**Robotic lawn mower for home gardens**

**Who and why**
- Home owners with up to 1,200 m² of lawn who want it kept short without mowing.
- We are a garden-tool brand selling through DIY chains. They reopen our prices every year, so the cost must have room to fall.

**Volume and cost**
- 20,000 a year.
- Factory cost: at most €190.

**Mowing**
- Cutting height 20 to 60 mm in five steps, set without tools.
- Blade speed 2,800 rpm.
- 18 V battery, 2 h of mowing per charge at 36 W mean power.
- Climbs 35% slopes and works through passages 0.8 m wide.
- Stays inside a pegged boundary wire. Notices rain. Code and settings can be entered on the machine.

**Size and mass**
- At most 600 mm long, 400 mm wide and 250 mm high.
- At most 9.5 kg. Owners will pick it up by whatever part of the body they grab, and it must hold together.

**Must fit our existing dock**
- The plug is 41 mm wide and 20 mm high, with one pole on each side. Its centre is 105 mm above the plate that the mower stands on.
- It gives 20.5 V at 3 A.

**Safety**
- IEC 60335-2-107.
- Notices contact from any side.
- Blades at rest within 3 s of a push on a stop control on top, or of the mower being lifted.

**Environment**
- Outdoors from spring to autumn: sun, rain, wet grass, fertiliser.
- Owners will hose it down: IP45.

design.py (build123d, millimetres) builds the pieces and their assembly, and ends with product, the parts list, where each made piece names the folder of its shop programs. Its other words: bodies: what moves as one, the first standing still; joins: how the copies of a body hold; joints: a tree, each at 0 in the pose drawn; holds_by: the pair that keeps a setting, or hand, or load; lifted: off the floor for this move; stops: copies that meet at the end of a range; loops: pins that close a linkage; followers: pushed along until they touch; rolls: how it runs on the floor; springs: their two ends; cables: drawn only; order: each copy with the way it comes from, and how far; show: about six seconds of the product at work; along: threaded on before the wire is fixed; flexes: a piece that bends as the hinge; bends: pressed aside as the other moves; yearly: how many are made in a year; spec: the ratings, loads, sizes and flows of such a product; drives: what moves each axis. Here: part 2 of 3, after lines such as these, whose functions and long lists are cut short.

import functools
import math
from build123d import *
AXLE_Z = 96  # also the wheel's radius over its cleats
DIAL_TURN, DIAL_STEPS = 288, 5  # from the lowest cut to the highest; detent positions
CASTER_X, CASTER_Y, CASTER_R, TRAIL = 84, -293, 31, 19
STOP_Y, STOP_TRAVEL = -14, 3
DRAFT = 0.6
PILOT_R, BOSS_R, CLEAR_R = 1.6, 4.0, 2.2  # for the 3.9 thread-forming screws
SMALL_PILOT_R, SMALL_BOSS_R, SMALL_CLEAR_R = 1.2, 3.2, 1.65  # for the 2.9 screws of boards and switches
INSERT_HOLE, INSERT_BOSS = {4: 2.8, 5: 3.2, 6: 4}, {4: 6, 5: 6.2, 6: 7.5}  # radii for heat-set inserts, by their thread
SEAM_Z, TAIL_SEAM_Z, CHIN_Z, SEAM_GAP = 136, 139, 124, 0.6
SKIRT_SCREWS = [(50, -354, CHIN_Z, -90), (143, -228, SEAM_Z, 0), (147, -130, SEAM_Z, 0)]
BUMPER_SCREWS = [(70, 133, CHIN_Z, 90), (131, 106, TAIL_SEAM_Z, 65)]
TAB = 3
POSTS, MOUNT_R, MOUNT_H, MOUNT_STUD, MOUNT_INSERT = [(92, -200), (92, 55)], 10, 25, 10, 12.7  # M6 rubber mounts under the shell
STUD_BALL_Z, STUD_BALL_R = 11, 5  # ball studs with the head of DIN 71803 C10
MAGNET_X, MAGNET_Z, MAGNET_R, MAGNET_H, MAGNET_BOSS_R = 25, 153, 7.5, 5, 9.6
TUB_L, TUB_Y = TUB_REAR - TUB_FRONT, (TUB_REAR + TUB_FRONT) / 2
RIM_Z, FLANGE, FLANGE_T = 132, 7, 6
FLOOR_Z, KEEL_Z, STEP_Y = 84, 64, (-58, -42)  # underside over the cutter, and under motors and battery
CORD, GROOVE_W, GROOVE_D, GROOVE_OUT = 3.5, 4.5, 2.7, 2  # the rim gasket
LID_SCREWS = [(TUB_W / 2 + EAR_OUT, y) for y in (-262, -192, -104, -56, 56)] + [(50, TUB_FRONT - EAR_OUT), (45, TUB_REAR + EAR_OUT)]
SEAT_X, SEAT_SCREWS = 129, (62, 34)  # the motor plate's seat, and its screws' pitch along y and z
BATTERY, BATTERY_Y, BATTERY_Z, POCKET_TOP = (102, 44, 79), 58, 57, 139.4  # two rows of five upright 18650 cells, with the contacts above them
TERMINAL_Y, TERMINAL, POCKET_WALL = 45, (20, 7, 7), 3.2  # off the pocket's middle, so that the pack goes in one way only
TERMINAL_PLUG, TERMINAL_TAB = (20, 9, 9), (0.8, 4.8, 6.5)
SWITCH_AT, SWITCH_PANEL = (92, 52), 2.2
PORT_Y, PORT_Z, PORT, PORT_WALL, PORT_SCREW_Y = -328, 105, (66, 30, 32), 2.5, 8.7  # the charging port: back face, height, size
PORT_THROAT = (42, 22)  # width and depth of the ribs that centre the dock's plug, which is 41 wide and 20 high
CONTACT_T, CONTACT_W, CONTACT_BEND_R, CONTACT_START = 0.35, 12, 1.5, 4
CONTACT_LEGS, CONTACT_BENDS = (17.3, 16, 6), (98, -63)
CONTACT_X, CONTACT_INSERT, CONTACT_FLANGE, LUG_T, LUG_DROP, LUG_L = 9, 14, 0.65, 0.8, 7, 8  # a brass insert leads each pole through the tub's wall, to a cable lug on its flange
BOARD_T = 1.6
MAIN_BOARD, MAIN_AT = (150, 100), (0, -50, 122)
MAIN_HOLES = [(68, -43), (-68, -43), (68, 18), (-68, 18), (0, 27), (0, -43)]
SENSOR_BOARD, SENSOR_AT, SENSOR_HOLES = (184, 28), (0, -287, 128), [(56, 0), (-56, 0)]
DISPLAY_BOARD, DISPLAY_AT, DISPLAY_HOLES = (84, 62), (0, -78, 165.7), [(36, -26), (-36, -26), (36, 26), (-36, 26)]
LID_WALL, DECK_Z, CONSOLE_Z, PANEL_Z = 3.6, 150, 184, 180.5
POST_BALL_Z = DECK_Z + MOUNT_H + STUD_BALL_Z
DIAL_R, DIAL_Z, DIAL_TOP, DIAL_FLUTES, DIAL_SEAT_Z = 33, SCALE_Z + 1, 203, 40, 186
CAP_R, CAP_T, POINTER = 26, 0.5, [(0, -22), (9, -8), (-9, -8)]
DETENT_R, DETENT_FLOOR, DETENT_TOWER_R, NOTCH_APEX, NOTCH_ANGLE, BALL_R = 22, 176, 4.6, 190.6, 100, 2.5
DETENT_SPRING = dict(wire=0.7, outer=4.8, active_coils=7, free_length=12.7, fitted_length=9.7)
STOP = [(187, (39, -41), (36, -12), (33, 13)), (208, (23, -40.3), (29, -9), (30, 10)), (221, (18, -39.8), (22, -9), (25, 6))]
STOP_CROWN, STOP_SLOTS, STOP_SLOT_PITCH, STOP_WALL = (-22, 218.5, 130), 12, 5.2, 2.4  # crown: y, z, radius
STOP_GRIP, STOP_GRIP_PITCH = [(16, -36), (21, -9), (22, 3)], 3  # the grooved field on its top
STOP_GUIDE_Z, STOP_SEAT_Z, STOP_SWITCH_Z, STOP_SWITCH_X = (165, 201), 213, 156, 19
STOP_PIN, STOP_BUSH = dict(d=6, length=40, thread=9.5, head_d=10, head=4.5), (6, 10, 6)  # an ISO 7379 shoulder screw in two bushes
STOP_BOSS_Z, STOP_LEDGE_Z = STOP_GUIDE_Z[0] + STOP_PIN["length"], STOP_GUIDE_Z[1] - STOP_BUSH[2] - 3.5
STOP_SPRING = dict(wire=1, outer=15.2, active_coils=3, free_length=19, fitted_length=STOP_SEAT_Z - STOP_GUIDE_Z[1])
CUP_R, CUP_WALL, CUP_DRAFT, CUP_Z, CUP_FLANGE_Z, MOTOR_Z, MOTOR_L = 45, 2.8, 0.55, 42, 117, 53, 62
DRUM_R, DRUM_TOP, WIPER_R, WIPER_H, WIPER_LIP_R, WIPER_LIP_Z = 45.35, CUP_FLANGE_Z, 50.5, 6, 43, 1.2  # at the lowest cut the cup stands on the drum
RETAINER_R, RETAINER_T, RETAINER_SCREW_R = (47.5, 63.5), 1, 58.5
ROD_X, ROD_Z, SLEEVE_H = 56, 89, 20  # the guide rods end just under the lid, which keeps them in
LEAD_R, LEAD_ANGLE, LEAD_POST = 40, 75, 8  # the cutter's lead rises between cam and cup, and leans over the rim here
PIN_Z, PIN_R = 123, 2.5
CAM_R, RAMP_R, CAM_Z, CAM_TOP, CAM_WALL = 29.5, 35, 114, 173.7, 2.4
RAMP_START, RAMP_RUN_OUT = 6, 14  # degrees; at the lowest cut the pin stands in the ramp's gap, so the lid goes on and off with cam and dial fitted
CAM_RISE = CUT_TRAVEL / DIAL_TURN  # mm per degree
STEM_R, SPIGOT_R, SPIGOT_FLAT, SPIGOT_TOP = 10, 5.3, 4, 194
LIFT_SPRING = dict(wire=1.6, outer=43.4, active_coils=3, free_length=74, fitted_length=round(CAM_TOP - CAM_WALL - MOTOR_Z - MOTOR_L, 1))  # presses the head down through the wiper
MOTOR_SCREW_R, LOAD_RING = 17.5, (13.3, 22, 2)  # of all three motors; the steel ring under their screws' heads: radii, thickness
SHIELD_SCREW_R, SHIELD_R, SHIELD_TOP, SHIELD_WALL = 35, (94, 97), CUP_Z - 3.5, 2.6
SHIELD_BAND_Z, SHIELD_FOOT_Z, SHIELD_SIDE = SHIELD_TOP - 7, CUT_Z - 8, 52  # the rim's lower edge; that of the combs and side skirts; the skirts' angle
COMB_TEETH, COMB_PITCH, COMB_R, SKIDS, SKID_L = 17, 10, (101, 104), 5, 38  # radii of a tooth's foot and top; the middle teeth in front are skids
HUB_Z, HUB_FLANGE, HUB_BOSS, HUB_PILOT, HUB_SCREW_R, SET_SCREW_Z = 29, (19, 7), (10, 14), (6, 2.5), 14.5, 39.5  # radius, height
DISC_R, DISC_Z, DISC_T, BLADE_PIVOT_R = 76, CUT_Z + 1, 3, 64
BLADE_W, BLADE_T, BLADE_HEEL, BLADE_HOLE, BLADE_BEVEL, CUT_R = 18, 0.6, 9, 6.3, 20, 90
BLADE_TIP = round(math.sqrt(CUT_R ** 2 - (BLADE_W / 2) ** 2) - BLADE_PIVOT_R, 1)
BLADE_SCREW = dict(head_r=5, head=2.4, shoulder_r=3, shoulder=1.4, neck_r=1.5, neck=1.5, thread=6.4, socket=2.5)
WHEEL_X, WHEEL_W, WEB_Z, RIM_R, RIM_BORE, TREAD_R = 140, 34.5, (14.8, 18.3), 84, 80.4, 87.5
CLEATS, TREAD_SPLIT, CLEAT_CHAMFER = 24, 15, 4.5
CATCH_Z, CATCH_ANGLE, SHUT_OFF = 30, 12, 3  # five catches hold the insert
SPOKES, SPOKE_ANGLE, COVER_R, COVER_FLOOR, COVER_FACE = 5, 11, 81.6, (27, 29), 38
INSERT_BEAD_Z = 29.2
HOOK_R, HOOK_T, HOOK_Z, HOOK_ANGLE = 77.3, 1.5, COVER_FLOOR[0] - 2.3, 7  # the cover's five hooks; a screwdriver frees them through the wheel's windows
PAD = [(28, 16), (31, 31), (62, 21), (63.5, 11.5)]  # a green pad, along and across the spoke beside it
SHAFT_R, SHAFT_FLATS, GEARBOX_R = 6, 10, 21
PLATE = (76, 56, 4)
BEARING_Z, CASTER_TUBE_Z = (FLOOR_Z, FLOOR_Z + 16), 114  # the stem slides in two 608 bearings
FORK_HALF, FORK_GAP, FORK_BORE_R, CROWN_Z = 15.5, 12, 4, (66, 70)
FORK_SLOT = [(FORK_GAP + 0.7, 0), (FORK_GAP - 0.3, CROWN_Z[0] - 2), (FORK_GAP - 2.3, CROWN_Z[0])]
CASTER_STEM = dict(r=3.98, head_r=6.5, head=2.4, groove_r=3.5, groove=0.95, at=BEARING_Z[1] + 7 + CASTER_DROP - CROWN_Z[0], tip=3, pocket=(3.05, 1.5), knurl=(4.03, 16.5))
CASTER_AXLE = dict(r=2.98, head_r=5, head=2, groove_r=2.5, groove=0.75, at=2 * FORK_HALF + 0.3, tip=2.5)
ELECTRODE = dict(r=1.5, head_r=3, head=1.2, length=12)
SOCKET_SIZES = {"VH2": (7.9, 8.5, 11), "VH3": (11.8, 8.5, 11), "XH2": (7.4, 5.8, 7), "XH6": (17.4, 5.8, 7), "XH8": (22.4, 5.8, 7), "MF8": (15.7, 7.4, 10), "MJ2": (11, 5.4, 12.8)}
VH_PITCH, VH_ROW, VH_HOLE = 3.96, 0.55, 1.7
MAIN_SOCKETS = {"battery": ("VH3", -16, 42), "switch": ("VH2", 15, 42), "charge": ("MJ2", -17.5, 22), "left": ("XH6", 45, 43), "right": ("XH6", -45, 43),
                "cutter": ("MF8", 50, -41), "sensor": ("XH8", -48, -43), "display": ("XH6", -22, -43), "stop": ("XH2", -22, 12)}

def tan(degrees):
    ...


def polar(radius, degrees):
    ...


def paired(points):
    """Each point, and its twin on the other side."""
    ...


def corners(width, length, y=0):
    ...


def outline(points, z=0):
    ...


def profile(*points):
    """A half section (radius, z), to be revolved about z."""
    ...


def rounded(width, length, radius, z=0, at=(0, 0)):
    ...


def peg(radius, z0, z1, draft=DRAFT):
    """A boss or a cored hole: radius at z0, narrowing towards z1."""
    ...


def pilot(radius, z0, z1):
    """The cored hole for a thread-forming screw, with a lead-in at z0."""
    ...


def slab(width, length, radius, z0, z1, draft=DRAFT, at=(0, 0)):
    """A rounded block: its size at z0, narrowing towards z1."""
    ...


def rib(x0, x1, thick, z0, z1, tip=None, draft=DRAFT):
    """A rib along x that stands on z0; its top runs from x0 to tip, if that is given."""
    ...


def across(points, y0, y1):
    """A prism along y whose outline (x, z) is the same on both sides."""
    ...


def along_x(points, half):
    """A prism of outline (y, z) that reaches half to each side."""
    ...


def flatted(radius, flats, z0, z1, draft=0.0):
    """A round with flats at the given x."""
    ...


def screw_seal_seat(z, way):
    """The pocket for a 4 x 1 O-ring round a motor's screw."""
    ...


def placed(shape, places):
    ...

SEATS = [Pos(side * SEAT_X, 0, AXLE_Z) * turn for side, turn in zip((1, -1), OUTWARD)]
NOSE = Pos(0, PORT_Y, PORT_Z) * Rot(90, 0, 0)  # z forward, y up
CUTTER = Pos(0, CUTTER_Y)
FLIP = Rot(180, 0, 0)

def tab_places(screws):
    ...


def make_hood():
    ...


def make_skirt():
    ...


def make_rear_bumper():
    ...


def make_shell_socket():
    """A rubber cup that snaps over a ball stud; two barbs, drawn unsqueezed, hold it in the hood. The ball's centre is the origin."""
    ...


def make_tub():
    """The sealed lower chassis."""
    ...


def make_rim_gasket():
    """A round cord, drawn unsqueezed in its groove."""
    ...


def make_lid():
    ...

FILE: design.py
def make_charging_port():
    """The funnel behind the skirt's window; z runs forward from its back."""
    width, height, depth = PORT
    throat, throat_z, wall = PORT_THROAT[0] / 2, PORT_THROAT[1], width / 2 - 3.6
    six = lambda less, z: outline([(x * (width / 2 - less - cut), y * (height / 2 - less)) for x, y, cut in ((1, 0, 0), (1, 1, 4), (-1, 1, 4), (-1, 0, 0), (-1, -1, 4), (1, -1, 4))], z)
    soft = lambda face, radius: face.fillet_2d(radius, face.vertices())
    with BuildPart() as port:
        loft([soft(six(0.8, 0), 4), soft(six(0, depth), 4)], ruled=True)
        loft([soft(six(0.8 + PORT_WALL, PORT_WALL), 1.5), soft(six(PORT_WALL, depth), 1.5)], ruled=True, mode=Mode.SUBTRACT)
        # Ribs beside each contact keep it from turning, and centre the plug so that it can't bend the contact too far
        with PolarLocations(0, 2), GridLocations(0, CONTACT_W + 2.6, 1, 2):
            add(rib(CONTACT_START + 1, wall, 1.8, PORT_WALL - 1, PORT_WALL + 1.2))
            add(rib(throat - 0.2, wall, 2.2, PORT_WALL - 1, depth).cut(across([(throat - 1, throat_z - 1.3), (wall + 1, depth + 2.3)], -2, 2)))
        with GridLocations(0, 2 * PORT_SCREW_Y, 1, 2):
            add(peg(SMALL_CLEAR_R, PORT_WALL, 0), mode=Mode.SUBTRACT)
        with GridLocations(2 * CONTACT_X, 0, 2, 1):
            add(peg(INSERT_HOLE[4] + 0.5, PORT_WALL, 0), mode=Mode.SUBTRACT)
    return port.part


def make_charging_contact():
    """A leaf with a flared tip, drawn as it bears on the side of the dock's plug."""
    with BuildPart() as contact:
        with BuildSketch(Plane.XZ):
            with BuildLine():
                line = Line((CONTACT_START, CONTACT_T / 2), (CONTACT_START + CONTACT_LEGS[0], CONTACT_T / 2))
                for leg, angle in zip(CONTACT_LEGS[1:], CONTACT_BENDS):
                    bend = JernArc(line @ 1, line % 1, CONTACT_BEND_R + CONTACT_T / 2, angle)
                    line = Line(bend @ 1, bend @ 1 + (bend % 1) * leg)
            trace(line_width=CONTACT_T)
        extrude(amount=CONTACT_W / 2, both=True)
        with Locations((CONTACT_X, 0)):
            Cylinder(CLEAR_R, 4 * CONTACT_T, mode=Mode.SUBTRACT)
    return contact.part


def board(size, holes, pins=()):
    with BuildPart() as bare:
        with BuildSketch():
            RectangleRounded(*size, 3)
            with Locations(*holes):
                Circle(1.6, mode=Mode.SUBTRACT)
            for pin in pins:
                with Locations(pin):
                    Circle(VH_HOLE / 2, mode=Mode.SUBTRACT)
        extrude(amount=BOARD_T)
    return bare.part


def make_main_board():
    power = [(int(kind[2]), x, y) for kind, x, y in MAIN_SOCKETS.values() if kind.startswith("VH")]
    return board(MAIN_BOARD, MAIN_HOLES, [(x + (k - (poles - 1) / 2) * VH_PITCH, y + VH_ROW) for poles, x, y in power for k in range(poles)])


def make_sensor_board():
    return board(SENSOR_BOARD, SENSOR_HOLES)


def make_display_board():
    return board(DISPLAY_BOARD, DISPLAY_HOLES)


# ---- Controls

def fluted(radius, z):
    """The dial's outline: lands between round flutes."""
    step = 360 / DIAL_FLUTES
    at = lambda r, k: (*polar(r, k * step), z)
    return Face(Wire([edge for k in range(DIAL_FLUTES) for edge in (Edge.make_line(at(radius, k - 0.2), at(radius, k + 0.2)), Edge.make_three_point_arc(at(radius, k + 0.2), at(radius - 1.1, k + 0.5), at(radius, k + 0.8)))]))


def make_dial():
    ceiling = DIAL_TOP - CAP_T - 2.2
    stop_middle, stop_angle = 90 - DIAL_TURN / 2, 180 - DIAL_TURN / 2 - math.degrees(math.asin((DETENT_TOWER_R + 1) / DETENT_R))
    notch = 3 * tan(NOTCH_ANGLE / 2)
    with BuildPart() as dial:
        loft([fluted(DIAL_R + 0.4, DIAL_Z), fluted(DIAL_R, DIAL_TOP)], ruled=True)
        revolve(profile((DIAL_R - 2, DIAL_TOP), (DIAL_R + 1, DIAL_TOP - 3), (DIAL_R + 1, DIAL_TOP)), Axis.Z, mode=Mode.SUBTRACT)
        add([peg(DIAL_R - 2.8, DIAL_Z, ceiling, 1), peg(CAP_R + 0.2, DIAL_TOP, DIAL_TOP - CAP_T, 2)], mode=Mode.SUBTRACT)
        # Hub, thrust ring, detent ring and the two ribs that end its turn, with a brace between them
        add(peg(SPIGOT_R + 2.7, ceiling, DIAL_SEAT_Z + 0.3))
        revolve(profile((11.2, ceiling), (11.4, DIAL_SEAT_Z), (13.2, DIAL_SEAT_Z), (13.4, ceiling)), Axis.Z)
        revolve(profile((DETENT_R - 1.3, ceiling), (DETENT_R - 1.15, NOTCH_APEX - 2), (DETENT_R + 1.15, NOTCH_APEX - 2), (DETENT_R + 1.3, ceiling)), Axis.Z)
        with Locations(Rot(0, 0, stop_middle + stop_angle), Rot(0, 0, stop_middle - stop_angle)):
            add(rib(DETENT_R - 5, DETENT_R + 5, 2.3, ceiling, DIAL_Z + 1.5))
        add(Rot(0, 0, stop_middle - stop_angle) * Solid.revolve(profile((DETENT_R - 1.15, NOTCH_APEX - 2), (DETENT_R - 1.08, DIAL_Z + 1.5), (DETENT_R + 1.08, DIAL_Z + 1.5), (DETENT_R + 1.15, NOTCH_APEX - 2)), 2 * stop_angle, Axis.Z))
        with PolarLocations(DETENT_R, DIAL_STEPS, -90 - DIAL_TURN, DIAL_TURN, endpoint=True):
            add(along_x([(0, NOTCH_APEX), (-notch, NOTCH_APEX - 3), (notch, NOTCH_APEX - 3)], 3), mode=Mode.SUBTRACT)
        add([flatted(SPIGOT_R + 0.13, [SPIGOT_FLAT + 0.13], DIAL_SEAT_Z, SPIGOT_TOP, DRAFT), peg(SPIGOT_R + 0.6, DIAL_SEAT_Z + 0.3, DIAL_SEAT_Z + 0.9, 45)], mode=Mode.SUBTRACT)
        add([peg(5, DIAL_TOP, SPIGOT_TOP + 2.5, 1), peg(CLEAR_R, SPIGOT_TOP + 2.5, SPIGOT_TOP)], mode=Mode.SUBTRACT)
    return dial.part


def make_dial_cap():
    """A self-adhesive disc with the pointer cut out; it is peeled off to reach the dial's screw."""
    with BuildPart() as cap:
        with BuildSketch():
            Circle(CAP_R)
            add(outline(POINTER), mode=Mode.SUBTRACT)
        extrude(amount=CAP_T)
    return cap.part


def coil(spring):
    with BuildPart() as tube:
        revolve(profile(*[(spring["outer"] / 2 - r * spring["wire"], z * spring["fitted_length"]) for r, z in ((0, 0), (0, 1), (1, 1), (1, 0))]), Axis.Z)
    return tube.part


def make_detent_spring():
    return coil(DETENT_SPRING)


def make_stop_spring():
    return coil(STOP_SPRING)


def make_lift_spring():
    return coil(LIFT_SPRING)


def stop_crown(wall):
    y, z, radius = STOP_CROWN
    return Solid.make_cylinder(radius - wall, 100, Plane((-50, y, z - radius), x_dir=(0, 0, -1), z_dir=(1, 0, 0)))


def stop_form(wall):
    rings = [[(front[0] - 1.9 * wall, front[1] + 1.5 * wall), (middle[0] - 1.15 * wall, middle[1]), (rear[0] - 1.15 * wall, rear[1] - wall)] for _, front, middle, rear in STOP]
    faces = [outline(ring + [(-x, y) for x, y in ring[::-1]], row[0]) for ring, row in zip(rings, STOP)]
    body = Solid.make_loft([f.fillet_2d(1.5 - wall / 3, f.vertices()).outer_wire() for f in faces], ruled=True)
    return body & stop_crown(wall)


def make_stop_button():
    base, front = STOP[0][0], STOP[0][1]
    field = STOP_GRIP + [(-x, y) for x, y in STOP_GRIP[::-1]]
    with BuildSketch(Plane.XY.offset(STOP[-1][0])) as grip:
        with Locations(Pos(0, STOP_Y) * Rot(0, 0, 45)), GridLocations(STOP_GRIP_PITCH, 0, 17, 1):
            Rectangle(STOP_GRIP_PITCH / 2, 80)
        add(outline(field), mode=Mode.INTERSECT)
    with BuildPart() as button:
        add(stop_form(0))
        for faces, depth in (([outline(field, STOP[-1][0])], 0.2), (grip.sketch.faces(), 0.55)):
            add(Compound([Solid.extrude(face, (0, 0, -8)) for face in faces]).cut(stop_crown(depth)), mode=Mode.SUBTRACT)
        add(stop_form(STOP_WALL), mode=Mode.SUBTRACT)
        add(slab(7, 2, 0.4, base, base + 1.2, 1, (0, STOP[0][3][1] - 1)))  # land for the gate
        with Locations((0, STOP_Y)):  # spring seat, and the boss for the guide pin's insert
            add(peg(INSERT_BOSS[5], STOP_SEAT_Z + 3.6, STOP_BOSS_Z))
            with PolarLocations(0, 6):
                add(rib(5, 9, 1.4, STOP_SEAT_Z + 3.4, STOP_SEAT_Z))
            add(peg(INSERT_HOLE[5] + 0.055, STOP_BOSS_Z, STOP_BOSS_Z + STOP_PIN["thread"] + 1), mode=Mode.SUBTRACT)
        for k in range(STOP_SLOTS):
            x = (k - (STOP_SLOTS - 1) / 2) * STOP_SLOT_PITCH
            top = min(213, base + (front[0] - abs(x) - 5) * (STOP[1][0] - base) / (front[0] - STOP[1][1][0]))
            with Locations(Pos(x, front[1], (top + base - 3) / 2) * Rot(-90, 0, 0)):
                add(slab(2.8, top - base + 3, 1.2, 0, 2.4, 3), mode=Mode.SUBTRACT)
    return button.part


# ---- Cutter and height unit

def ramp(wall):
    """The helical ledge of the height cam; with wall, the room under it."""
    slope = math.degrees(CAM_RISE) / (CAM_R + 0.8)
    level = PIN_Z - PIN_R * math.hypot(1, slope) - wall * 1.05
    first, last, sections = RAMP_START + 2 * wall, DIAL_TURN + RAMP_RUN_OUT - 2 * wall, []
    for k in range(25):
        angle = first + (last - first) * k / 24
        top, foot = level + CAM_RISE * (angle - RAMP_START * (k == 0)), CAM_Z - 3 - wall  # its nose dips, to slip under the pin
        flare = (top - foot) * tan(1.2) * (1 - k / 12)
        radius = lambda z: RAMP_R - wall - (z - CAM_Z) * tan(0.8)
        sections.append(Rot(0, 0, -90 - angle) * Wire.make_polygon([(CAM_R - 5, flare, foot), (radius(foot), flare, foot), (radius(top), 0, top), (CAM_R - 5, 0, top)]))
    return Solid.make_loft(sections)


def make_height_cam():
    foot = CAM_R + (PIN_Z - CAM_Z) * tan(1)
    shoulder, ceiling, seat = DIAL_SEAT_Z - 0.3, CAM_TOP - CAM_WALL, LIFT_SPRING["outer"] / 2 + 0.4
    with BuildPart() as cam:
        add([peg(foot, CAM_Z, CAM_TOP, 1), ramp(0)])
        add([peg(STEM_R + 0.08, CAM_TOP, shoulder), flatted(SPIGOT_R, [SPIGOT_FLAT], shoulder, SPIGOT_TOP, DRAFT)])
        revolve(profile((STEM_R - 0.7, shoulder), (STEM_R + 0.3, shoulder - 1.6), (STEM_R + 0.3, shoulder)), Axis.Z, mode=Mode.SUBTRACT)  # lead-in for the O-ring
        add(peg(foot - CAM_WALL, CAM_Z, ceiling, 1), mode=Mode.SUBTRACT)
        add(ramp(CAM_WALL), mode=Mode.SUBTRACT)
        add(peg(RAMP_R + 5, CAM_Z, CAM_Z - 10, 0), mode=Mode.SUBTRACT)
        revolve(profile((seat, ceiling + 1), (seat + 0.3, ceiling - 3), (seat + 1.5, ceiling - 3), (seat + 1.7, ceiling + 1)), Axis.Z)  # centres the lift spring
        add([peg(STEM_R - CAM_WALL, ceiling, shoulder - CAM_WALL).cut(peg(3.6, shoulder, shoulder - 5.2)), pilot(PILOT_R, SPIGOT_TOP, SPIGOT_TOP - 11.3)], mode=Mode.SUBTRACT)
    return cam.part


def make_motor_cup():
    top, floor = CUP_FLANGE_Z + 3, CUP_Z + 3
    mouth = CUP_R + 0.4
    with BuildPart() as cup:
        add([peg(mouth, CUP_FLANGE_Z, CUP_Z, CUP_DRAFT), peg(CUP_R + 4, top, CUP_FLANGE_Z, 1)])
        add(slab(2 * ROD_X + 13, 13, 6.4, top, CUP_FLANGE_Z, 1))  # ears and sleeves for the guide rods, which bear at the sleeves' tops
        with GridLocations(2 * ROD_X, 0, 2, 1):
            add(slab(12.4, 11.2, 5.5, top, CUP_FLANGE_Z + SLEEVE_H))
        with Locations(Rot(0, 0, -90)):
            add(rib(CUP_R - 3, CUP_R + 10, 10.5, top, CUP_FLANGE_Z))
        add(peg(mouth - CUP_WALL, top, floor), mode=Mode.SUBTRACT)
        with Locations(Rot(0, 0, -90)):
            add(rib(mouth - CUP_WALL, CUP_R + 10, 10.5, top, PIN_Z + 5))  # boss of the follower pin
        with Locations(Rot(0, 0, LEAD_ANGLE)):
            add(rib(mouth - CUP_WALL, LEAD_R + 6, LEAD_POST, top, top + 6))  # the lead is tied to this post
        # Pedestal of the motor, with the seat of its 8 x 16 x 4 shaft seal
        add(peg(27, floor - 1, MOTOR_Z, 1))
        add(peg(24, CUP_Z, MOTOR_Z - 3, 1).cut(peg(10.8, MOTOR_Z - 3, CUP_Z + 2)), mode=Mode.SUBTRACT)
        revolve(profile((0, MOTOR_Z), (8.4, MOTOR_Z), (7.98, MOTOR_Z - 0.5), (7.98, MOTOR_Z - 7), (5.5, MOTOR_Z - 7), (5.45, CUP_Z + 2), (0, CUP_Z + 2)), Axis.Z, mode=Mode.SUBTRACT)
        with PolarLocations(MOTOR_SCREW_R, 4, 45):
            add([peg(2.15, MOTOR_Z, MOTOR_Z - 3), screw_seal_seat(MOTOR_Z, -1)], mode=Mode.SUBTRACT)
        with PolarLocations(SHIELD_SCREW_R, 3, -90):
            add(peg(BOSS_R, floor - 1, CUP_Z + 13.8))
            add(pilot(PILOT_R, CUP_Z, CUP_Z + 11.5), mode=Mode.SUBTRACT)
        with Locations((ROD_X, 0)):
            add([peg(3.35, CUP_FLANGE_Z, CUP_FLANGE_Z + SLEEVE_H), peg(4, CUP_FLANGE_Z, CUP_FLANGE_Z + 0.8, 45)], mode=Mode.SUBTRACT)
        with Locations((-ROD_X, 0)):  # a slot, since cup and tub shrink differently
            add(slab(8, 6.7, 3.2, CUP_FLANGE_Z, CUP_FLANGE_Z + SLEEVE_H), mode=Mode.SUBTRACT)
            add(slab(10.3, 9, 4.35, CUP_FLANGE_Z - 0.5, CUP_FLANGE_Z + 0.8, 45), mode=Mode.SUBTRACT)
        with Locations(Pos(0, 0, PIN_Z) * Rot(90, 0, 0)):
            add([peg(PIN_R - 0.03, CUP_R + 11, CUP_R - 5, 0), peg(PIN_R + 1.5, CUP_R + 11, CUP_R + 9.4, 45)], mode=Mode.SUBTRACT)
    return cup.part


def make_cup_wiper():
    """A light, greased lip that bears on the cup at every height; the retainer squeezes its rim. Drawn unsqueezed."""
    with BuildPart() as wiper:
        revolve(profile((WIPER_R, 0), (WIPER_R, WIPER_H + 0.9), (WIPER_R - 2, WIPER_H + 0.9), (WIPER_R - 2.2, WIPER_H), (DRUM_R + 0.9, WIPER_H), (WIPER_LIP_R, WIPER_LIP_Z + 0.6), (WIPER_LIP_R, WIPER_LIP_Z),
                        (WIPER_LIP_R + 0.7, WIPER_LIP_Z), (DRUM_R + 1.3, 4.8), (WIPER_R - 2.4, 4.8), (WIPER_R - 2.2, 0)), Axis.Z)
    return wiper.part


def make_wiper_retainer():
    with BuildPart() as retainer:
        with BuildSketch():
            Circle(RETAINER_R[1])
            Circle(RETAINER_R[0], mode=Mode.SUBTRACT)
            with PolarLocations(RETAINER_SCREW_R, 6, 30):
                Circle(SMALL_CLEAR_R + 0.1, mode=Mode.SUBTRACT)
        extrude(amount=RETAINER_T)
    return retainer.part


def make_load_ring():
    """Spreads the pull of a motor's four screws over the plastic."""
    inner, outer, thick = LOAD_RING
    with BuildPart() as load_ring:
        with BuildSketch():
            Circle(outer)
            Circle(inner, mode=Mode.SUBTRACT)
            with PolarLocations(MOTOR_SCREW_R, 4, 45):
                Circle(2.15, mode=Mode.SUBTRACT)
        extrude(amount=thick)
    return load_ring.part


def make_blade_shield():
    """Grass should pass upright between the teeth of a comb in front and behind; fingers from three years up don't, a toddler's does; the skids lift the head over roots and stones."""
    inner, outer = SHIELD_R
    top, under = SHIELD_TOP, SHIELD_TOP - SHIELD_WALL
    rim = lambda z: [(outer - (top - z) * tan(1), z), (inner + (top - z) * tan(1), z)]
    reach = lambda radius, x: math.sqrt(radius ** 2 - x ** 2)
    with BuildPart() as shield:
        revolve(profile((25, CUP_Z), (49.5, CUP_Z), (53.5, top), (outer, top), *rim(SHIELD_BAND_Z), rim(under)[1], (52.6, under), (48.6, CUP_Z - SHIELD_WALL), (25.1, CUP_Z - SHIELD_WALL)), Axis.Z)
        skirt = Solid.revolve(profile(*rim(top)[::-1], *rim(SHIELD_FOOT_Z)).rotate(Axis.Z, -SHIELD_SIDE), 2 * SHIELD_SIDE, Axis.Z)
        with PolarLocations(0, 2):
            add(skirt & rib(0, outer + 2, 2 * outer * math.sin(math.radians(SHIELD_SIDE / 2)), top, SHIELD_FOOT_Z, draft=1))
        for k in range(COMB_TEETH):
            x = (k - (COMB_TEETH - 1) / 2) * COMB_PITCH
            root = reach(inner - 1, x)
            for way in (90, -90):
                skid = way < 0 and abs(x) < SKIDS * COMB_PITCH / 2
                with Locations(Pos(x, 0) * Rot(0, 0, way)):
                    add(rib(root, inner + SKID_L if skid else reach(COMB_R[1], x), 3, top, SHIELD_FOOT_Z, tip=root + 4 if skid else reach(COMB_R[0], x)))
        add(slab((SKIDS - 1) * COMB_PITCH + 4, SKID_L + 6, 1, top, under, 1, (0, 2.5 - inner - SKID_L / 2)))  # ties the skids together
        with PolarLocations(SHIELD_SCREW_R, 3, -90):
            add(peg(CLEAR_R, CUP_Z - SHIELD_WALL, CUP_Z), mode=Mode.SUBTRACT)
    return shield.part


def make_cutter_hub():
    """z = 0 is the face that the disc is screwed to; the bore takes the motor's 8 mm shaft."""
    (flange_r, flange), (boss_r, top), (pilot_r, low) = HUB_FLANGE, HUB_BOSS, HUB_PILOT
    with BuildPart() as hub:
        revolve(profile((4, -low), (pilot_r - 0.4, -low), (pilot_r, 0.4 - low), (pilot_r, 0), (flange_r, 0), (flange_r, flange), (boss_r, flange), (boss_r, top - 0.5), (boss_r - 0.5, top), (4.4, top), (4, top - 0.4)), Axis.Z)
        with PolarLocations(HUB_SCREW_R, 3, 60):
            Cylinder(2, 4 * flange, mode=Mode.SUBTRACT)  # M4
        with Locations((boss_r, 0, SET_SCREW_Z - HUB_Z)):
            Cylinder(2, 2 * boss_r - 4, rotation=(0, 90, 0), mode=Mode.SUBTRACT)  # M4
    return hub.part


def make_cutting_disc():
    top, centre = DISC_Z + DISC_T, HUB_Z - DISC_T
    with BuildPart() as disc:
        revolve(profile((HUB_PILOT[0] + 0.05, centre), (27, centre), (47, DISC_Z), (DISC_R, DISC_Z), (DISC_R - 0.2, top + 3), (DISC_R - 2.6, top + 3), (DISC_R - 2.8, top), (47.5, top), (27.5, HUB_Z), (HUB_PILOT[0] + 0.5, HUB_Z), (HUB_PILOT[0] + 0.05, HUB_Z - 0.5)), Axis.Z)
        with PolarLocations(BLADE_PIVOT_R, 3):
            add(peg(INSERT_BOSS[4] + 0.3, top - 1, DISC_Z + 9))
            add(peg(INSERT_HOLE[4], DISC_Z, DISC_Z + 7.2, 0), mode=Mode.SUBTRACT)
        with PolarLocations(HUB_SCREW_R, 3, 60):
            add(peg(2.25, centre, HUB_Z), mode=Mode.SUBTRACT)
    return disc.part


def make_blade():
    """The pivot is the origin; both long edges cut."""
    with BuildPart() as blade:
        with BuildSketch():
            with Locations(((BLADE_TIP - BLADE_HEEL) / 2, 0)):
                RectangleRounded(BLADE_TIP + BLADE_HEEL, BLADE_W, 0.8)
            Circle(BLADE_HOLE / 2, mode=Mode.SUBTRACT)
        extrude(amount=BLADE_T)
        add([along_x([(side * BLADE_W / 2, 0), (side * (BLADE_W / 2 - 1 / tan(BLADE_BEVEL)), 1), (side * BLADE_W / 2, 1)], 40) for side in (1, -1)], mode=Mode.SUBTRACT)
    return blade.part


def make_blade_screw():
    """An M4 shoulder screw with a thread relief; z = 0 is its shoulder, the thread points up."""
    s = BLADE_SCREW
    face = -s["shoulder"] - s["head"]
    with BuildPart() as screw:
        revolve(profile((0, face), (s["head_r"] - 0.6, face), (s["head_r"], face + 0.6), (s["head_r"], -s["shoulder"]), (s["shoulder_r"], -s["shoulder"]), (s["shoulder_r"], 0), (s["neck_r"], 0), (s["neck_r"], s["neck"]), (2, s["neck"]), (2, s["thread"]), (0, s["thread"])), Axis.Z)
        with BuildSketch(Plane.XY.offset(face)):
            RegularPolygon(s["socket"] / 2, 6, major_radius=False)
        extrude(amount=2, mode=Mode.SUBTRACT)
    return screw.part


# ---- Drive wheels

def rim_line():
    """The outside of the wheel's rim, with the rib that keys the tread: radius, z."""
    return [(RIM_R - 0.2, 1), (RIM_R, TREAD_SPLIT - 1.5), (RIM_R + 1, TREAD_SPLIT), (RIM_R + 0.98, TREAD_SPLIT + 1.6), (RIM_R, TREAD_SPLIT + 2), (RIM_R - 0.25, WHEEL_W)]


def sectors(angle, *points):
    """A half section (radius, z) turned through angle, once under each spoke."""
    return [Rot(0, 0, 360 * k / SPOKES - angle / 2) * Solid.revolve(profile(*points), angle, Axis.Z) for k in range(SPOKES)]


def catch_windows():
    """The openings in the web through which the mould reaches under the catches; their sides lean, since the mould shuts on them."""
    tip = RIM_BORE * math.sin(math.radians(CATCH_ANGLE / 2 + 1))
    foot = tip + CATCH_Z * math.tan(math.radians(SHUT_OFF))
    wedge = along_x([(-foot, 0), (foot, 0), (tip, CATCH_Z), (-tip, CATCH_Z)], RIM_R)
    fingers = sectors(2 * CATCH_ANGLE, (RIM_BORE - 4.2, 0), (RIM_BORE + 0.55, 0), (RIM_BORE + 0.2, CATCH_Z), (RIM_BORE - 2.5, CATCH_Z))
    return [(finger & (Rot(0, 0, 360 * k / SPOKES) * wedge)).solid() for k, finger in enumerate(fingers)]


def make_drive_wheel():
    with BuildPart() as wheel:
        revolve(profile((0, 0), (9.6, 0), (9.8, WEB_Z[0]), (RIM_BORE, WEB_Z[0]), (RIM_BORE + 0.2, 1), *rim_line(), (RIM_BORE + 0.2, WHEEL_W), (RIM_BORE - 0.05, WEB_Z[1]), (0, WEB_Z[1])), Axis.Z)
        add(sectors(CATCH_ANGLE, (RIM_BORE - 0.45, CATCH_Z + 0.4), (RIM_BORE - 0.5, CATCH_Z), (RIM_BORE + 0.5, CATCH_Z), (RIM_BORE + 0.5, CATCH_Z + 3)))
        add(catch_windows(), mode=Mode.SUBTRACT)
        with PolarLocations(0, 2 * SPOKES, 18):
            add(rib(8.5, RIM_BORE + 1, 2.4, WEB_Z[0] + 1, 3))
        with PolarLocations(50, SPOKES, -12):  # sockets of the insert's pegs
            add(peg(4.4, WEB_Z[1] - 1, COVER_FLOOR[0] - 2.2))
            add(peg(2.3, COVER_FLOOR[0] - 2.2, WEB_Z[1]), mode=Mode.SUBTRACT)
        add([flatted(SHAFT_R + 0.05, [SHAFT_FLATS / 2 + 0.05, -SHAFT_FLATS / 2 - 0.05], 0, WEB_Z[1])], mode=Mode.SUBTRACT)
    return wheel.part


def make_tread():
    """Two staggered rows of cleats."""
    tip = math.sqrt(AXLE_Z ** 2 - 1)
    cleat = lambda z, less: outline([(TREAD_R - 1.5, -4 + less), (TREAD_R + 2, -2.2 + less), (tip - 3 * less, -1.1 + less), (tip - 3 * less, 1.1 - less), (TREAD_R + 2, 2.2 - less), (TREAD_R - 1.5, 4 - less)], z)
    with BuildPart() as tread:
        revolve(profile(*rim_line(), (TREAD_R - 0.3, WHEEL_W), (TREAD_R, TREAD_SPLIT), (TREAD_R - 0.2, 1)), Axis.Z)
        for end, start in ((WHEEL_W, 0), (1, 180 / CLEATS)):
            with PolarLocations(0, CLEATS, start):
                add(Solid.make_loft([cleat(TREAD_SPLIT, 0).outer_wire(), cleat(end, 0.2).outer_wire()], ruled=True))
        revolve(profile((AXLE_Z - CLEAT_CHAMFER, WHEEL_W), (AXLE_Z + 1, WHEEL_W - CLEAT_CHAMFER - 1), (AXLE_Z + 1, WHEEL_W)), Axis.Z, mode=Mode.SUBTRACT)
    return tread.part


def pad_form(out, z0, z1):
    """A pad of the insert, grown by out at z0."""
    face = outline(PAD)
    ring = lambda grow, z: Pos(0, 0, z) * face.fillet_2d(3, face.vertices()).outer_wire().offset_2d(grow)
    return Solid.make_loft([ring(out, z0), ring(out - abs(z1 - z0) * tan(2), z1)], ruled=True)


def make_wheel_insert():
    """The green dish whose rim and five pads show round and through the cover."""
    low, high, wall = COVER_FLOOR[0] - 2.2, COVER_FLOOR[0] - 0.2, RIM_BORE - 0.7
    with BuildPart() as insert:
        outside = [(wall - 0.1, low), (wall + 0.7, INSERT_BEAD_Z), (wall + 0.7, CATCH_Z - 0.1), (wall - 0.05, CATCH_Z - 0.1), (wall + 0.05, WHEEL_W)]
        inside = [(wall - 1.9, WHEEL_W + 1.5), (wall - 2.1, high)]
        revolve(profile((13, low), *outside, (RIM_R, WHEEL_W), (RIM_R - 0.02, WHEEL_W + 1.5), *inside, (13.1, high)), Axis.Z)
        with PolarLocations(0, SPOKES):
            add(pad_form(0.3, high - 1, COVER_FLOOR[1] + 2.5))
            add(pad_form(-1.6, low, COVER_FLOOR[1] + 0.5), mode=Mode.SUBTRACT)
        with PolarLocations(50, SPOKES, -12):
            add(peg(2, low + 1, low - 4, 1.5))
        add(sectors(HOOK_ANGLE + 2, (HOOK_R - 3.5, low), (HOOK_R + 0.2, low), (HOOK_R + 0.25, high), (HOOK_R - 3.5, high)), mode=Mode.SUBTRACT)  # slots for the cover's hooks
    return insert.part


def star(out, z):
    """Five tapered spokes on a pentagon, grown by out."""
    hub = 22 + out
    half = lambda r: 10.5 - 0.11 * r + out
    root = (hub - half(0) * math.sin(math.pi / SPOKES)) / (math.cos(math.pi / SPOKES) - 0.11 * math.sin(math.pi / SPOKES))
    spoke = [(root, -half(root)), (73, -half(73)), (73, half(73)), (root, half(root))]
    return outline([tuple(Vector(p).rotate(Axis.Z, 360 * k / SPOKES))[:2] for k in range(SPOKES) for p in spoke], z)

def make_wheel_cover():
    (low, high), seat = COVER_FLOOR, WHEEL_W + 1.5
    with BuildPart() as cover:
        revolve(profile((0, low), (67, low), (71.5, seat), (COVER_R, seat), (COVER_R - 0.02, COVER_FACE - 0.8), (77.5, COVER_FACE - 0.5), (77, COVER_FACE), (70.3, COVER_FACE), (65.8, high), (0, high)), Axis.Z)
        add(Solid.make_loft([star(3.4, high - 0.5).outer_wire(), star(0, COVER_FACE - 0.3).outer_wire()], ruled=True) & Solid.make_cone(66.5, 72, 10, Plane.XY.offset(high - 1)))
        add(Solid.make_loft([star(1.8, low).outer_wire(), star(-1.4, COVER_FACE - 2.3).outer_wire()], ruled=True), mode=Mode.SUBTRACT)
        with PolarLocations(0, SPOKES):
            add(pad_form(0.75, high + 2, low), mode=Mode.SUBTRACT)
        hook = profile((HOOK_R - HOOK_T, seat), (HOOK_R - HOOK_T + 0.2, HOOK_Z - 3), (HOOK_R - 0.4, HOOK_Z - 3), (HOOK_R + 0.8, HOOK_Z - 0.4), (HOOK_R + 0.8, HOOK_Z), (HOOK_R, HOOK_Z), (HOOK_R, seat))
        with PolarLocations(0, SPOKES):
            add(Solid.revolve(hook.rotate(Axis.Z, -HOOK_ANGLE), 2 * HOOK_ANGLE, Axis.Z) & rib(HOOK_R - 5, HOOK_R + 5, math.radians(HOOK_ANGLE) * HOOK_R, seat, HOOK_Z - 3, draft=1))
    return cover.part


def make_motor_plate():
    """Carries the gearmotor, its 12 x 22 x 5 shaft seal and a 45 x 2 O-ring; z runs outward from its seat."""
    with BuildPart() as plate:
        add([slab(*PLATE[:2], 8, 0, PLATE[2], 2), peg(LOAD_RING[0] - 0.2, PLATE[2], 9.5, 1)])
        revolve(profile((0, 0), (12.9, 0), (12.55, 0.4), (12.55, 2.2), (11.4, 2.2), (10.98, 2.6), (10.98, 7.4), (8, 7.4), (7.9, 9.5), (0, 9.5)), Axis.Z, mode=Mode.SUBTRACT)
        revolve(profile((22.2, 0), (24.8, 0), (24.75, 1.5), (22.25, 1.5)), Axis.Z, mode=Mode.SUBTRACT)
        with PolarLocations(MOTOR_SCREW_R, 4, 45):
            add([peg(2.15, 0, PLATE[2]), screw_seal_seat(0, 1)], mode=Mode.SUBTRACT)
        with GridLocations(*SEAT_SCREWS, 2, 2):
            add(peg(CLEAR_R + 0.1, 0, PLATE[2]), mode=Mode.SUBTRACT)
    return plate.part


# ---- Casters

def make_caster_fork():
    low, high = CROWN_Z
    with BuildPart() as fork:
        with BuildSketch(Plane.YZ):
            with Locations((TRAIL, CASTER_R)):
                Circle(8)
            with Locations((-7, high - 3), (13, high - 3)):
                Circle(3)
            make_hull()
        extrude(amount=FORK_HALF, taper=1)
        mirror(about=Plane.YZ)
        add(across(FORK_SLOT, -20, 40), mode=Mode.SUBTRACT)
        revolve(profile((0, high - 1), (7.4, high - 1), (7.4, FLOOR_Z - 2), (5.9, FLOOR_Z - 1.5), (5.9, FLOOR_Z), (0, FLOOR_Z)), Axis.Z)
        add([peg(FORK_BORE_R, low, FLOOR_Z, 0), peg(FORK_BORE_R + 0.4, low, low + 0.5, 45)], mode=Mode.SUBTRACT)
        with Locations((0, TRAIL, CASTER_R)):
            Cylinder(CASTER_AXLE["r"] - 0.02, 4 * FORK_HALF, rotation=(0, 90, 0), mode=Mode.SUBTRACT)
    return fork.part


def make_caster_wheel():
    bore, half = CASTER_AXLE["r"] + 0.12, FORK_GAP - 0.4
    with BuildPart() as wheel:
        with BuildSketch(Plane.XZ):
            with BuildLine():
                crown = ThreePointArc((CASTER_R, 0), (CASTER_R - 0.6, 5.5), (CASTER_R - 2.3, half - 1))
                Polyline(crown @ 1, (CASTER_R - 3.8, half - 1), (CASTER_R - 4.1, 1.6), (6.4, 1.6), (6.2, half), (bore + 0.5, half), (bore + 0.12, half - 0.5), (bore, 0), crown @ 0)
            make_face()
        revolve(axis=Axis.Z)
        with PolarLocations(0, 6):
            add(rib(5, CASTER_R - 3, 2, 1, half - 3))
        mirror(about=Plane.XY)
    return wheel.part


def headed_pin(pin):
    """z = 0 is the face under its head; an E-clip's groove lies near its tip, and in the tip there may be a pocket for a magnet."""
    r, start = pin["r"], pin["at"]
    end = start + pin["groove"] + pin["tip"]
    with BuildPart() as part:
        revolve(profile((0, -pin["head"]), (pin["head_r"] - 0.5, -pin["head"]), (pin["head_r"], 0.5 - pin["head"]), (pin["head_r"], 0), (r, 0), (r, start), (pin["groove_r"], start), (pin["groove_r"], start + pin["groove"]), (r, start + pin["groove"]), (r, end - 0.5), (r - 0.5, end), (0, end)), Axis.Z)
        if "knurl" in pin:
            add(peg(pin["knurl"][0], 0, pin["knurl"][1], 0))  # the knurled seat that bites into the fork
        if "pocket" in pin:
            add(peg(pin["pocket"][0], end, end - pin["pocket"][1], 0), mode=Mode.SUBTRACT)
    return part.part


def make_caster_stem():
    return headed_pin(CASTER_STEM)


def make_caster_axle():
    return headed_pin(CASTER_AXLE)


def make_rain_electrode():
    e = ELECTRODE
    with BuildPart() as pin:
        revolve(profile((0, e["head"]), (e["head_r"] - 0.5, e["head"]), (e["head_r"], e["head"] - 0.5), (e["head_r"], 0), (e["r"], 0), (e["r"], 0.4 - e["length"]), (e["r"] - 0.4, -e["length"]), (0, -e["length"])), Axis.Z)
    return pin.part



def turned(*points):
    with BuildPart() as part:
        revolve(profile(*points), Axis.Z)
    return part.part


def ring(bore, outside, height):
    return turned((bore / 2, 0), (outside / 2, 0), (outside / 2, height), (bore / 2, height))


def o_ring(bore, cord):
    with BuildPart() as part:
        Torus((bore + cord) / 2, cord / 2)
    return part.part


def tapping_screw(d, length):
    head, high = 0.95 * d, 0.83 * d
    with BuildPart() as screw:
        revolve(profile((0, -length), (0.1 * d, -length), (d / 2, 0.8 * d - length), (d / 2, 0), (head, 0), (head, 0.58 * high), (0.66 * head, high), (0, high)), Axis.Z)
        with PolarLocations(0, 2, 0, 180):
            add(rib(-0.5 * d, 0.5 * d, 0.25 * d, high, 0.45 * high, draft=10), mode=Mode.SUBTRACT)
    return screw.part


def socket_screw(d, length, head, high, key):
    with BuildPart() as screw:
        revolve(profile((0, -length), (0.39 * d, -length), (d / 2, 0.12 * d - length), (d / 2, 0), *([(head / 2, 0), (head / 2, 0.9 * high), (0.45 * head, high)] if high else []), (0, high)), Axis.Z)
        with BuildSketch(Plane.XY.offset(high)):
            RegularPolygon(key / 2, 6, major_radius=False)
        extrude(amount=-0.5 * d, mode=Mode.SUBTRACT)
    return screw.part


def make_wheel_nut():
    with BuildPart() as nut:
        with BuildSketch():
            RegularPolygon(6.5, 6, major_radius=False)
        extrude(amount=6.8)
        revolve(profile((0, 6.8), (6.1, 6.8), (5.2, 9.2), (0, 9.2)), Axis.Z)
        Cylinder(4, 30, mode=Mode.SUBTRACT)
    return nut.part


def e_clip(groove, outside, thick):
    with BuildPart() as clip:
        add(ring(groove, outside, thick))
        extrude(outline([(0, -0.41 * groove), (outside, -0.46 * groove), (outside, 0.46 * groove), (0, 0.41 * groove)]), thick, dir=(0, 0, 1), mode=Mode.SUBTRACT)
    return clip.part


def dowel(d, length):
    return turned((0, 0), (0.4 * d, 0), (d / 2, 0.1 * d), (d / 2, length - 0.1 * d), (0.4 * d, length), (0, length))


def make_follower_pin():
    """Three grooves raise ridges along its outer half, which bite into the cup."""
    with BuildPart() as pin:
        add(dowel(2 * PIN_R, 24))
        with PolarLocations(PIN_R - 0.38, 3, 90):  # the ridges stand higher than drawn
            add(peg(0.4, 23, 12, 0))
    return pin.part


def make_cable_tie():
    """Round the lead and its post; x runs outward from the cutter's axis."""
    with BuildPart() as tie:
        with BuildSketch():
            with Locations((LEAD_R + 1.75, 0)):
                RectangleRounded(10.4, LEAD_POST + 1.9, 1.2)
                Rectangle(8.5, LEAD_POST, mode=Mode.SUBTRACT)
            with Locations((LEAD_R + 8.5, 0)):
                Rectangle(4, 4.5)
        extrude(amount=2.5)
    return tie.part


def shaft_seal(bore, outside, height):
    """Its lip is drawn unsqueezed."""
    return turned((outside / 2, 0), (outside / 2, height), (bore / 2 + 0.4, height), (bore / 2 - 0.2, 1), (bore / 2 + 1, 1), (bore / 2 + 1.3, height - 1.2), (outside / 2 - 1.2, height - 1.2), (outside / 2 - 1.2, 0))


def heat_set_insert(d, length, flange=0):
    """z = 0 is its mouth, and a flange lies at its other end. Drawn at the size of its hole, without the knurls that melt into the plastic"""
    end = [(INSERT_HOLE[d], flange - length), (d, flange - length), (d, -length)] if flange else [(INSERT_HOLE[d], -length)]
    return turned((d / 2, 0), (INSERT_HOLE[d], 0), *end, (d / 2, -length))


def disc_magnet(radius, height):
    return turned((0, 0), (radius - 0.15, 0), (radius, 0.2), (radius, height - 0.2), (radius - 0.15, height), (0, height))


def button_screw():
    """M4 x 6."""
    with BuildPart() as screw:
        revolve(profile((0, -6), (1.55, -6), (2, -5.5), (2, 0), (3.8, 0), (3.8, 0.3), (3.45, 0.9), (1.55, 2.2), (0, 2.2)), Axis.Z)
        with BuildSketch(Plane.XY.offset(2.2)):
            RegularPolygon(1.25, 6, major_radius=False)
        extrude(amount=-1.3, mode=Mode.SUBTRACT)
    return screw.part


def make_cable_lug():
    """A ring whose crimp barrel stands up from its tongue."""
    with BuildPart() as lug:
        with BuildSketch():
            Circle(4)
            with Locations((0, -LUG_DROP / 2)):
                SlotCenterToCenter(LUG_DROP, 3.6, 90)
            Circle(2.15, mode=Mode.SUBTRACT)
        extrude(amount=LUG_T)
        with Locations((0, -LUG_DROP)):
            add(peg(1.7, LUG_T, LUG_L, 0))
    return lug.part


def make_stop_pin():
    """z = 0 is the face under its head, the thread points down."""
    pin = STOP_PIN
    r, shoulder, tip = pin["d"] / 2 - 0.01, -pin["length"], -pin["length"] - pin["thread"]
    with BuildPart() as screw:
        revolve(profile((0, tip), (2, tip), (2.5, tip + 0.6), (2.5, shoulder), (r - 0.3, shoulder), (r, shoulder + 0.5), (r, 0), (pin["head_d"] / 2, 0), (pin["head_d"] / 2, pin["head"]), (0, pin["head"])), Axis.Z)
        with BuildSketch(Plane.XY.offset(pin["head"])):
            RegularPolygon(1.5, 6, major_radius=False)
        extrude(amount=-2.5, mode=Mode.SUBTRACT)
    return screw.part


def make_socket_cap():
    """z = 0 is the rim of the caster's tube."""
    return turned((13.75, -7.5), (15.75, -7.5), (15.75, 12), (0, 12), (0, 10), (12, 10), (12, 0), (13.75, 0))


def make_shell_mount():
    """The rubber and its stud."""
    return turned((0, -MOUNT_STUD), (2.4, -MOUNT_STUD), (3, 0.7 - MOUNT_STUD), (3, 0), (MOUNT_R, 0), (MOUNT_R, MOUNT_H - 1.5), (4.2, MOUNT_H - 1.5), (4.2, MOUNT_H - 8), (0, MOUNT_H - 8))


def make_shell_mount_nut():
    return turned((0, MOUNT_H - 8), (4.2, MOUNT_H - 8), (4.2, MOUNT_H - 1.5), (MOUNT_R, MOUNT_H - 1.5), (MOUNT_R, MOUNT_H), (3, MOUNT_H), (3, MOUNT_H - 7), (0, MOUNT_H - 7))


def make_ball_stud():
    with BuildPart() as stud:
        revolve(profile((0, -6), (2.4, -6), (3, -5.3), (3, 0), (3.6, 0), (3.6, 2.5), (2.75, 4), (2.75, 8), (0, 8)), Axis.Z)
        with BuildSketch():
            RegularPolygon(4, 6, major_radius=False)
        extrude(amount=2.5)
        with Locations((0, 0, STUD_BALL_Z)):
            Sphere(STUD_BALL_R)
    return stud.part


GEARBOX_L, GEARMOTOR_L, SHAFT_SHOULDER = 50, 104, WHEEL_X - SEAT_X
SHAFT_THREAD = (SHAFT_SHOULDER + WEB_Z[1] - 0.1, SHAFT_SHOULDER + WEB_Z[1] + 13)  # the tightened washer seats on the shaft, and spares the plastic hub


def make_gearmotor():
    """Planetary gearbox, motor can and encoder cap in line; z runs outward from the mounting face."""
    with BuildPart() as case:
        revolve(profile((0, -GEARMOTOR_L), (17, -GEARMOTOR_L), (18, 1 - GEARMOTOR_L), (18, 11 - GEARMOTOR_L), (20.5, 11 - GEARMOTOR_L), (20.5, -GEARBOX_L), (GEARBOX_R, -GEARBOX_L), (GEARBOX_R, 0), (12.5, 0), (12.5, 2),
                        (SHAFT_R + 0.05, 2), (SHAFT_R + 0.05, -18), (13.05, -18), (13.05, -24.1), (0, -24.1)), Axis.Z)
        with PolarLocations(MOTOR_SCREW_R, 4, 45):
            add(peg(2, 0, -9, 0), mode=Mode.SUBTRACT)
    return case.part


def make_gearmotor_shaft():
    start, end = SHAFT_THREAD
    with BuildPart() as shaft:
        revolve(profile((0, -24), (13, -24), (13, -18.1), (SHAFT_R, -18.1), (SHAFT_R, SHAFT_SHOULDER), (4, SHAFT_SHOULDER), (4, end - 0.8), (3.2, end), (0, end)), Axis.Z)
        add(flatted(SHAFT_R, [SHAFT_FLATS / 2, -SHAFT_FLATS / 2], SHAFT_SHOULDER, start))
    return shaft.part


def make_cutter_motor():
    """z = 0 is the mounting face, the shaft points down; the cover of its Hall sensors centres the lift spring."""
    with BuildPart() as case:
        revolve(profile((4.05, -2.5), (7.95, -2.5), (7.95, 0), (24, 0), (24, MOTOR_L - 2), (22, MOTOR_L), (19.6, MOTOR_L), (19.6, MOTOR_L + 2.5), (19, MOTOR_L + 3), (0, MOTOR_L + 3), (0, 56.1), (4.05, 56.1), (4.05, 50.1), (13.3, 50.1), (13.3, 9.9), (4.05, 9.9)), Axis.Z)
        with PolarLocations(MOTOR_SCREW_R, 4, 45):
            add(peg(2, 0, 9, 0), mode=Mode.SUBTRACT)
    return case.part


def make_cutter_rotor():
    tip = HUB_Z - HUB_PILOT[1] - MOTOR_Z
    with BuildPart() as rotor:
        revolve(profile((0, tip), (3.5, tip), (3.99, tip + 0.5), (3.99, 10), (13, 10), (13, 50), (3.99, 50), (3.99, 56), (0, 56)), Axis.Z)
        with Locations((5.5, 0, SET_SCREW_Z - MOTOR_Z)):
            Box(4, 8, 6, mode=Mode.SUBTRACT)
    return rotor.part


TERMINAL_BLADES, TERMINAL_BLADE = [(x, 0) for x in (-6, 0, 6)], (0.8, 5, 11)


def make_battery():
    """Its three slots hold the sprung contacts for the terminal's blades."""
    with BuildPart() as pack:
        extrude(rounded(*BATTERY[:2], 8), BATTERY[2])
        fillet(pack.edges().group_by(Axis.Z)[0] + pack.edges().group_by(Axis.Z)[-1], 3)
        with Locations((0, TERMINAL_Y - BATTERY_Y, BATTERY[2])), Locations(*TERMINAL_BLADES):
            Box(TERMINAL_BLADE[0], TERMINAL_BLADE[1] + 1.4, 18, mode=Mode.SUBTRACT)
    return pack.part


def terminal_tabs(grip=0.0):
    """Three 4.8 tabs, and the key between two of them; with grip, the plug's sprung sleeves for them."""
    with BuildPart() as tabs:
        with Locations(*TERMINAL_BLADES):
            Box(TERMINAL_TAB[0] - grip, *TERMINAL_TAB[1:], align=(Align.CENTER, Align.CENTER, Align.MIN))
        with Locations((3, 0)):
            Box(1.2, *TERMINAL_TAB[1:], align=(Align.CENTER, Align.CENTER, Align.MIN))
    return tabs.part


def make_battery_terminal():
    """z = 0 is the pocket's ceiling; its tabs pass the tub's hole with it, and take their plug afterwards."""
    width, depth, height = TERMINAL
    with BuildPart() as terminal:
        extrude(rounded(width, depth, 0.5), height, dir=(0, 0, 1))
        extrude(rounded(width + 4, depth + 4, 1), 1.5, dir=(0, 0, -1))
        add(across([(width / 2, POCKET_WALL + 0.1), (width / 2 + 0.7, POCKET_WALL + 0.1), (width / 2, POCKET_WALL + 3)], -2, 2))
        with Locations(*TERMINAL_BLADES):
            Box(*TERMINAL_BLADE, align=(Align.CENTER, Align.CENTER, Align.MAX))
        with Locations((0, 0, height)):
            add(terminal_tabs())
    return terminal.part


def make_terminal_plug():
    with BuildPart() as body:
        extrude(rounded(*TERMINAL_PLUG[:2], 1), TERMINAL_PLUG[2], dir=(0, 0, 1))
        add(terminal_tabs(0.05), mode=Mode.SUBTRACT)
    return body.part


SWITCH_GASKET, SWITCH_GASKET_SET = 1, 0.8  # free and squeezed


def make_switch_gasket():
    with BuildPart() as gasket:
        with BuildSketch():
            Rectangle(15, 21)
            Rectangle(12.7, 19, mode=Mode.SUBTRACT)
        extrude(amount=SWITCH_GASKET)
    return gasket.part


def make_main_switch():
    grip = SWITCH_PANEL + SWITCH_GASKET_SET + 0.05
    with BuildPart() as switch:
        Box(21, 15, 2, align=(Align.CENTER, Align.CENTER, Align.MIN))
        Box(19, 12.7, 11, align=(Align.CENTER, Align.CENTER, Align.MAX))
        add(across([(9, -grip - 3), (10.2, -grip), (9, -grip)], -2.5, 2.5))
        add(Solid.extrude(Plane.XZ.offset(5) * outline([(-8.3, 2), (8.3, 2), (8.3, 5.1), (-8.3, 3.1)]), (0, 10, 0)))
        with Locations((0, 0, -14)), GridLocations(7, 0, 2, 1):
            Box(0.8, 4.8, 6.2)
    return switch.part


def make_stop_switch():
    """z = 0 is the top of its flange."""
    with BuildPart() as switch:
        extrude(rounded(2 * STOP_SWITCH_X + 8, 12, 3), 2, dir=(0, 0, -1))
        extrude(rounded(20, 12, 1), 17, dir=(0, 0, -1))
        add(peg(3.05, 0, -8 - STOP_TRAVEL - 1, 0), mode=Mode.SUBTRACT)
        with GridLocations(2 * STOP_SWITCH_X, 0, 2, 1):
            Cylinder(1.6, 6, mode=Mode.SUBTRACT)
        with Locations((0, -8, -13)), GridLocations(12, 0, 2, 1):
            Box(0.6, 4, 4.8)
    return switch.part


def socket(kind):
    """A keyed socket with its plug in."""
    width, depth, height = SOCKET_SIZES[kind]
    with BuildPart() as body:
        Box(width, depth, height, align=(Align.CENTER, Align.CENTER, Align.MIN))
        with Locations((0, depth / 2, height)):
            Box(2, 1.6, height, mode=Mode.SUBTRACT)
    return body.part


def on(at, kind_x_y, under=False):
    _, x, y = kind_x_y
    return Pos(at[0] + x, at[1] + y, at[2]) * (FLIP if under else Pos(0, 0, BOARD_T))


# ---- Places that the assembly and the product share

WHEEL_TURN = [SPOKE_ANGLE, SPOKE_ANGLE + 25]
WHEELS = [seat * Pos(0, 0, SHAFT_SHOULDER) for seat in SEATS]
TURNED_WHEELS = [wheel * Rot(0, 0, turn) for wheel, turn in zip(WHEELS, WHEEL_TURN)]
CASTERS = [Pos(x, y) for x, y in paired([(CASTER_X, CASTER_Y)])]
AXLES = [caster * Pos(0, TRAIL, CASTER_R) * Rot(0, 90, 0) for caster in CASTERS]
BLADE_ANGLES = (0, 120, 240)
PIVOTS = [CUTTER * Rot(0, 0, angle) * Pos(BLADE_PIVOT_R, 0, DISC_Z) for angle in BLADE_ANGLES]
STOP_AXIS = Pos(0, STOP_Y)
PLUNGER_TOP = STOP_GUIDE_Z[0] - STOP_PIN["head"]
POLES = [NOSE * Pos(x, 0, PORT_WALL) for x in (CONTACT_X, -CONTACT_X)]  # the outer ends of the contacts' inserts
LUGS = [pole * Pos(0, 0, -CONTACT_INSERT) * Rot(0, 180, 0) for pole in POLES]

if __name__ == "__main__":
    case_screw, board_screw, m4_screw, contact_screw = tapping_screw(3.9, 13), tapping_screw(2.9, 9.5), socket_screw(4, 12, 7, 4, 3), button_screw()
    mount, mount_nut, stud, shell_socket, load_ring = make_shell_mount(), make_shell_mount_nut(), make_ball_stud(), make_shell_socket(), make_load_ring()
    rod, screw_seal = dowel(6, 90), o_ring(4, 1)
    gearmotor, shaft, plate, wheel, tread, insert, cover = make_gearmotor(), make_gearmotor_shaft(), make_motor_plate(), make_drive_wheel(), make_tread(), make_wheel_insert(), make_wheel_cover()
    fork, caster_wheel, stem, axle, nut = make_caster_fork(), make_caster_wheel(), make_caster_stem(), make_caster_axle(), make_wheel_nut()
    inner_ring, outer_ring = ring(8, 12.5, 7), turned((6.3, 0.3), (9.6, 0.3), (9.6, 0), (11, 0), (11, 7), (9.6, 7), (9.6, 6.7), (6.3, 6.7))
    blade, blade_screw, contact, electrode = make_blade(), make_blade_screw(), make_charging_contact(), make_rain_electrode()
    sockets = {kind: socket(kind) for kind in SOCKET_SIZES}
    assembly = Compound(children=[
        Pos() * make_tub(),  # Tub-1
        Pos(0, TUB_Y, RIM_Z - GROOVE_D + CORD / 2) * make_rim_gasket(),  # Rim gasket-1
        Pos() * make_lid(),  # Lid-1
        *placed(case_screw, [(x, y, RIM_Z + LID_WALL) for x, y in paired(LID_SCREWS)]),  # Lid screw
        Pos() * make_hood(),  # Hood-1
        Pos() * make_skirt(),  # Skirt-1
        Pos() * make_rear_bumper(),  # Rear bumper-1
        *placed(case_screw, [p * Pos(0, 0, -SEAM_GAP - TAB) * FLIP for p in tab_places(SKIRT_SCREWS + BUMPER_SCREWS)]),  # Shell screw
        *placed(heat_set_insert(6, MOUNT_INSERT), [(x, y, DECK_Z) for x, y in paired(POSTS)]),  # Mount insert
        *placed(mount, [(x, y, DECK_Z) for x, y in paired(POSTS)]),  # Shell mount
        *placed(mount_nut, [(x, y, DECK_Z) for x, y in paired(POSTS)]),  # Shell mount nut
        *placed(stud, [(x, y, DECK_Z + MOUNT_H) for x, y in paired(POSTS)]),  # Ball stud
        *placed(shell_socket, [(x, y, POST_BALL_Z) for x, y in paired(POSTS)]),  # Shell socket
        *placed(disc_magnet(MAGNET_R, MAGNET_H), paired([(MAGNET_X, SENSOR_AT[1], MAGNET_Z)])),  # Bump magnet
        *placed(gearmotor, SEATS),  # Gearmotor
        *placed(shaft, [seat * Rot(0, 0, turn) for seat, turn in zip(SEATS, WHEEL_TURN)]),  # Gearmotor shaft
        *placed(plate, SEATS),  # Motor plate
        *placed(shaft_seal(12, 22, 5), [seat * Pos(0, 0, 2.4) for seat in SEATS]),  # Wheel shaft seal
        *placed(o_ring(45, 2), [seat * Pos(0, 0, 0.5) for seat in SEATS]),  # Motor plate O-ring
        *placed(screw_seal, [seat * Pos(*polar(MOTOR_SCREW_R, 45 + 90 * k), 0.4) for seat in SEATS for k in range(4)]),  # Screw O-ring
        *placed(load_ring, [*(seat * Pos(0, 0, PLATE[2]) for seat in SEATS), CUTTER * Pos(0, 0, MOTOR_Z - 3) * FLIP]),  # Load ring
        *placed(m4_screw, [seat * Pos(*polar(MOTOR_SCREW_R, 45 + 90 * k), PLATE[2] + LOAD_RING[2]) for seat in SEATS for k in range(4)]),  # Gearmotor screw with thread lock
        *placed(case_screw, [seat * Pos(x, y, PLATE[2]) for seat in SEATS for x, y in corners(*SEAT_SCREWS)]),  # Plate screw
        *placed(wheel, TURNED_WHEELS),  # Drive wheel
        *placed(tread, WHEELS),  # Tread
        *placed(ring(8.4, 16, 1.6), [w * Pos(0, 0, WEB_Z[1]) for w in TURNED_WHEELS]),  # Wheel washer
        *placed(nut, [w * Pos(0, 0, WEB_Z[1] + 1.6) for w in TURNED_WHEELS]),  # Wheel nut
        *placed(insert, TURNED_WHEELS),  # Wheel insert
        *placed(cover, TURNED_WHEELS),  # Wheel cover
        *placed(outer_ring, [c * Pos(0, 0, z) for c in CASTERS for z in BEARING_Z]),  # Caster bearing outer ring
        *placed(inner_ring, [c * Pos(0, 0, z) for c in CASTERS for z in BEARING_Z]),  # Caster bearing inner ring
        *placed(ring(8.2, 12, BEARING_Z[1] - BEARING_Z[0] - 7), [c * Pos(0, 0, BEARING_Z[0] + 7) for c in CASTERS]),  # Bearing spacer
        *placed(fork, CASTERS),  # Caster fork
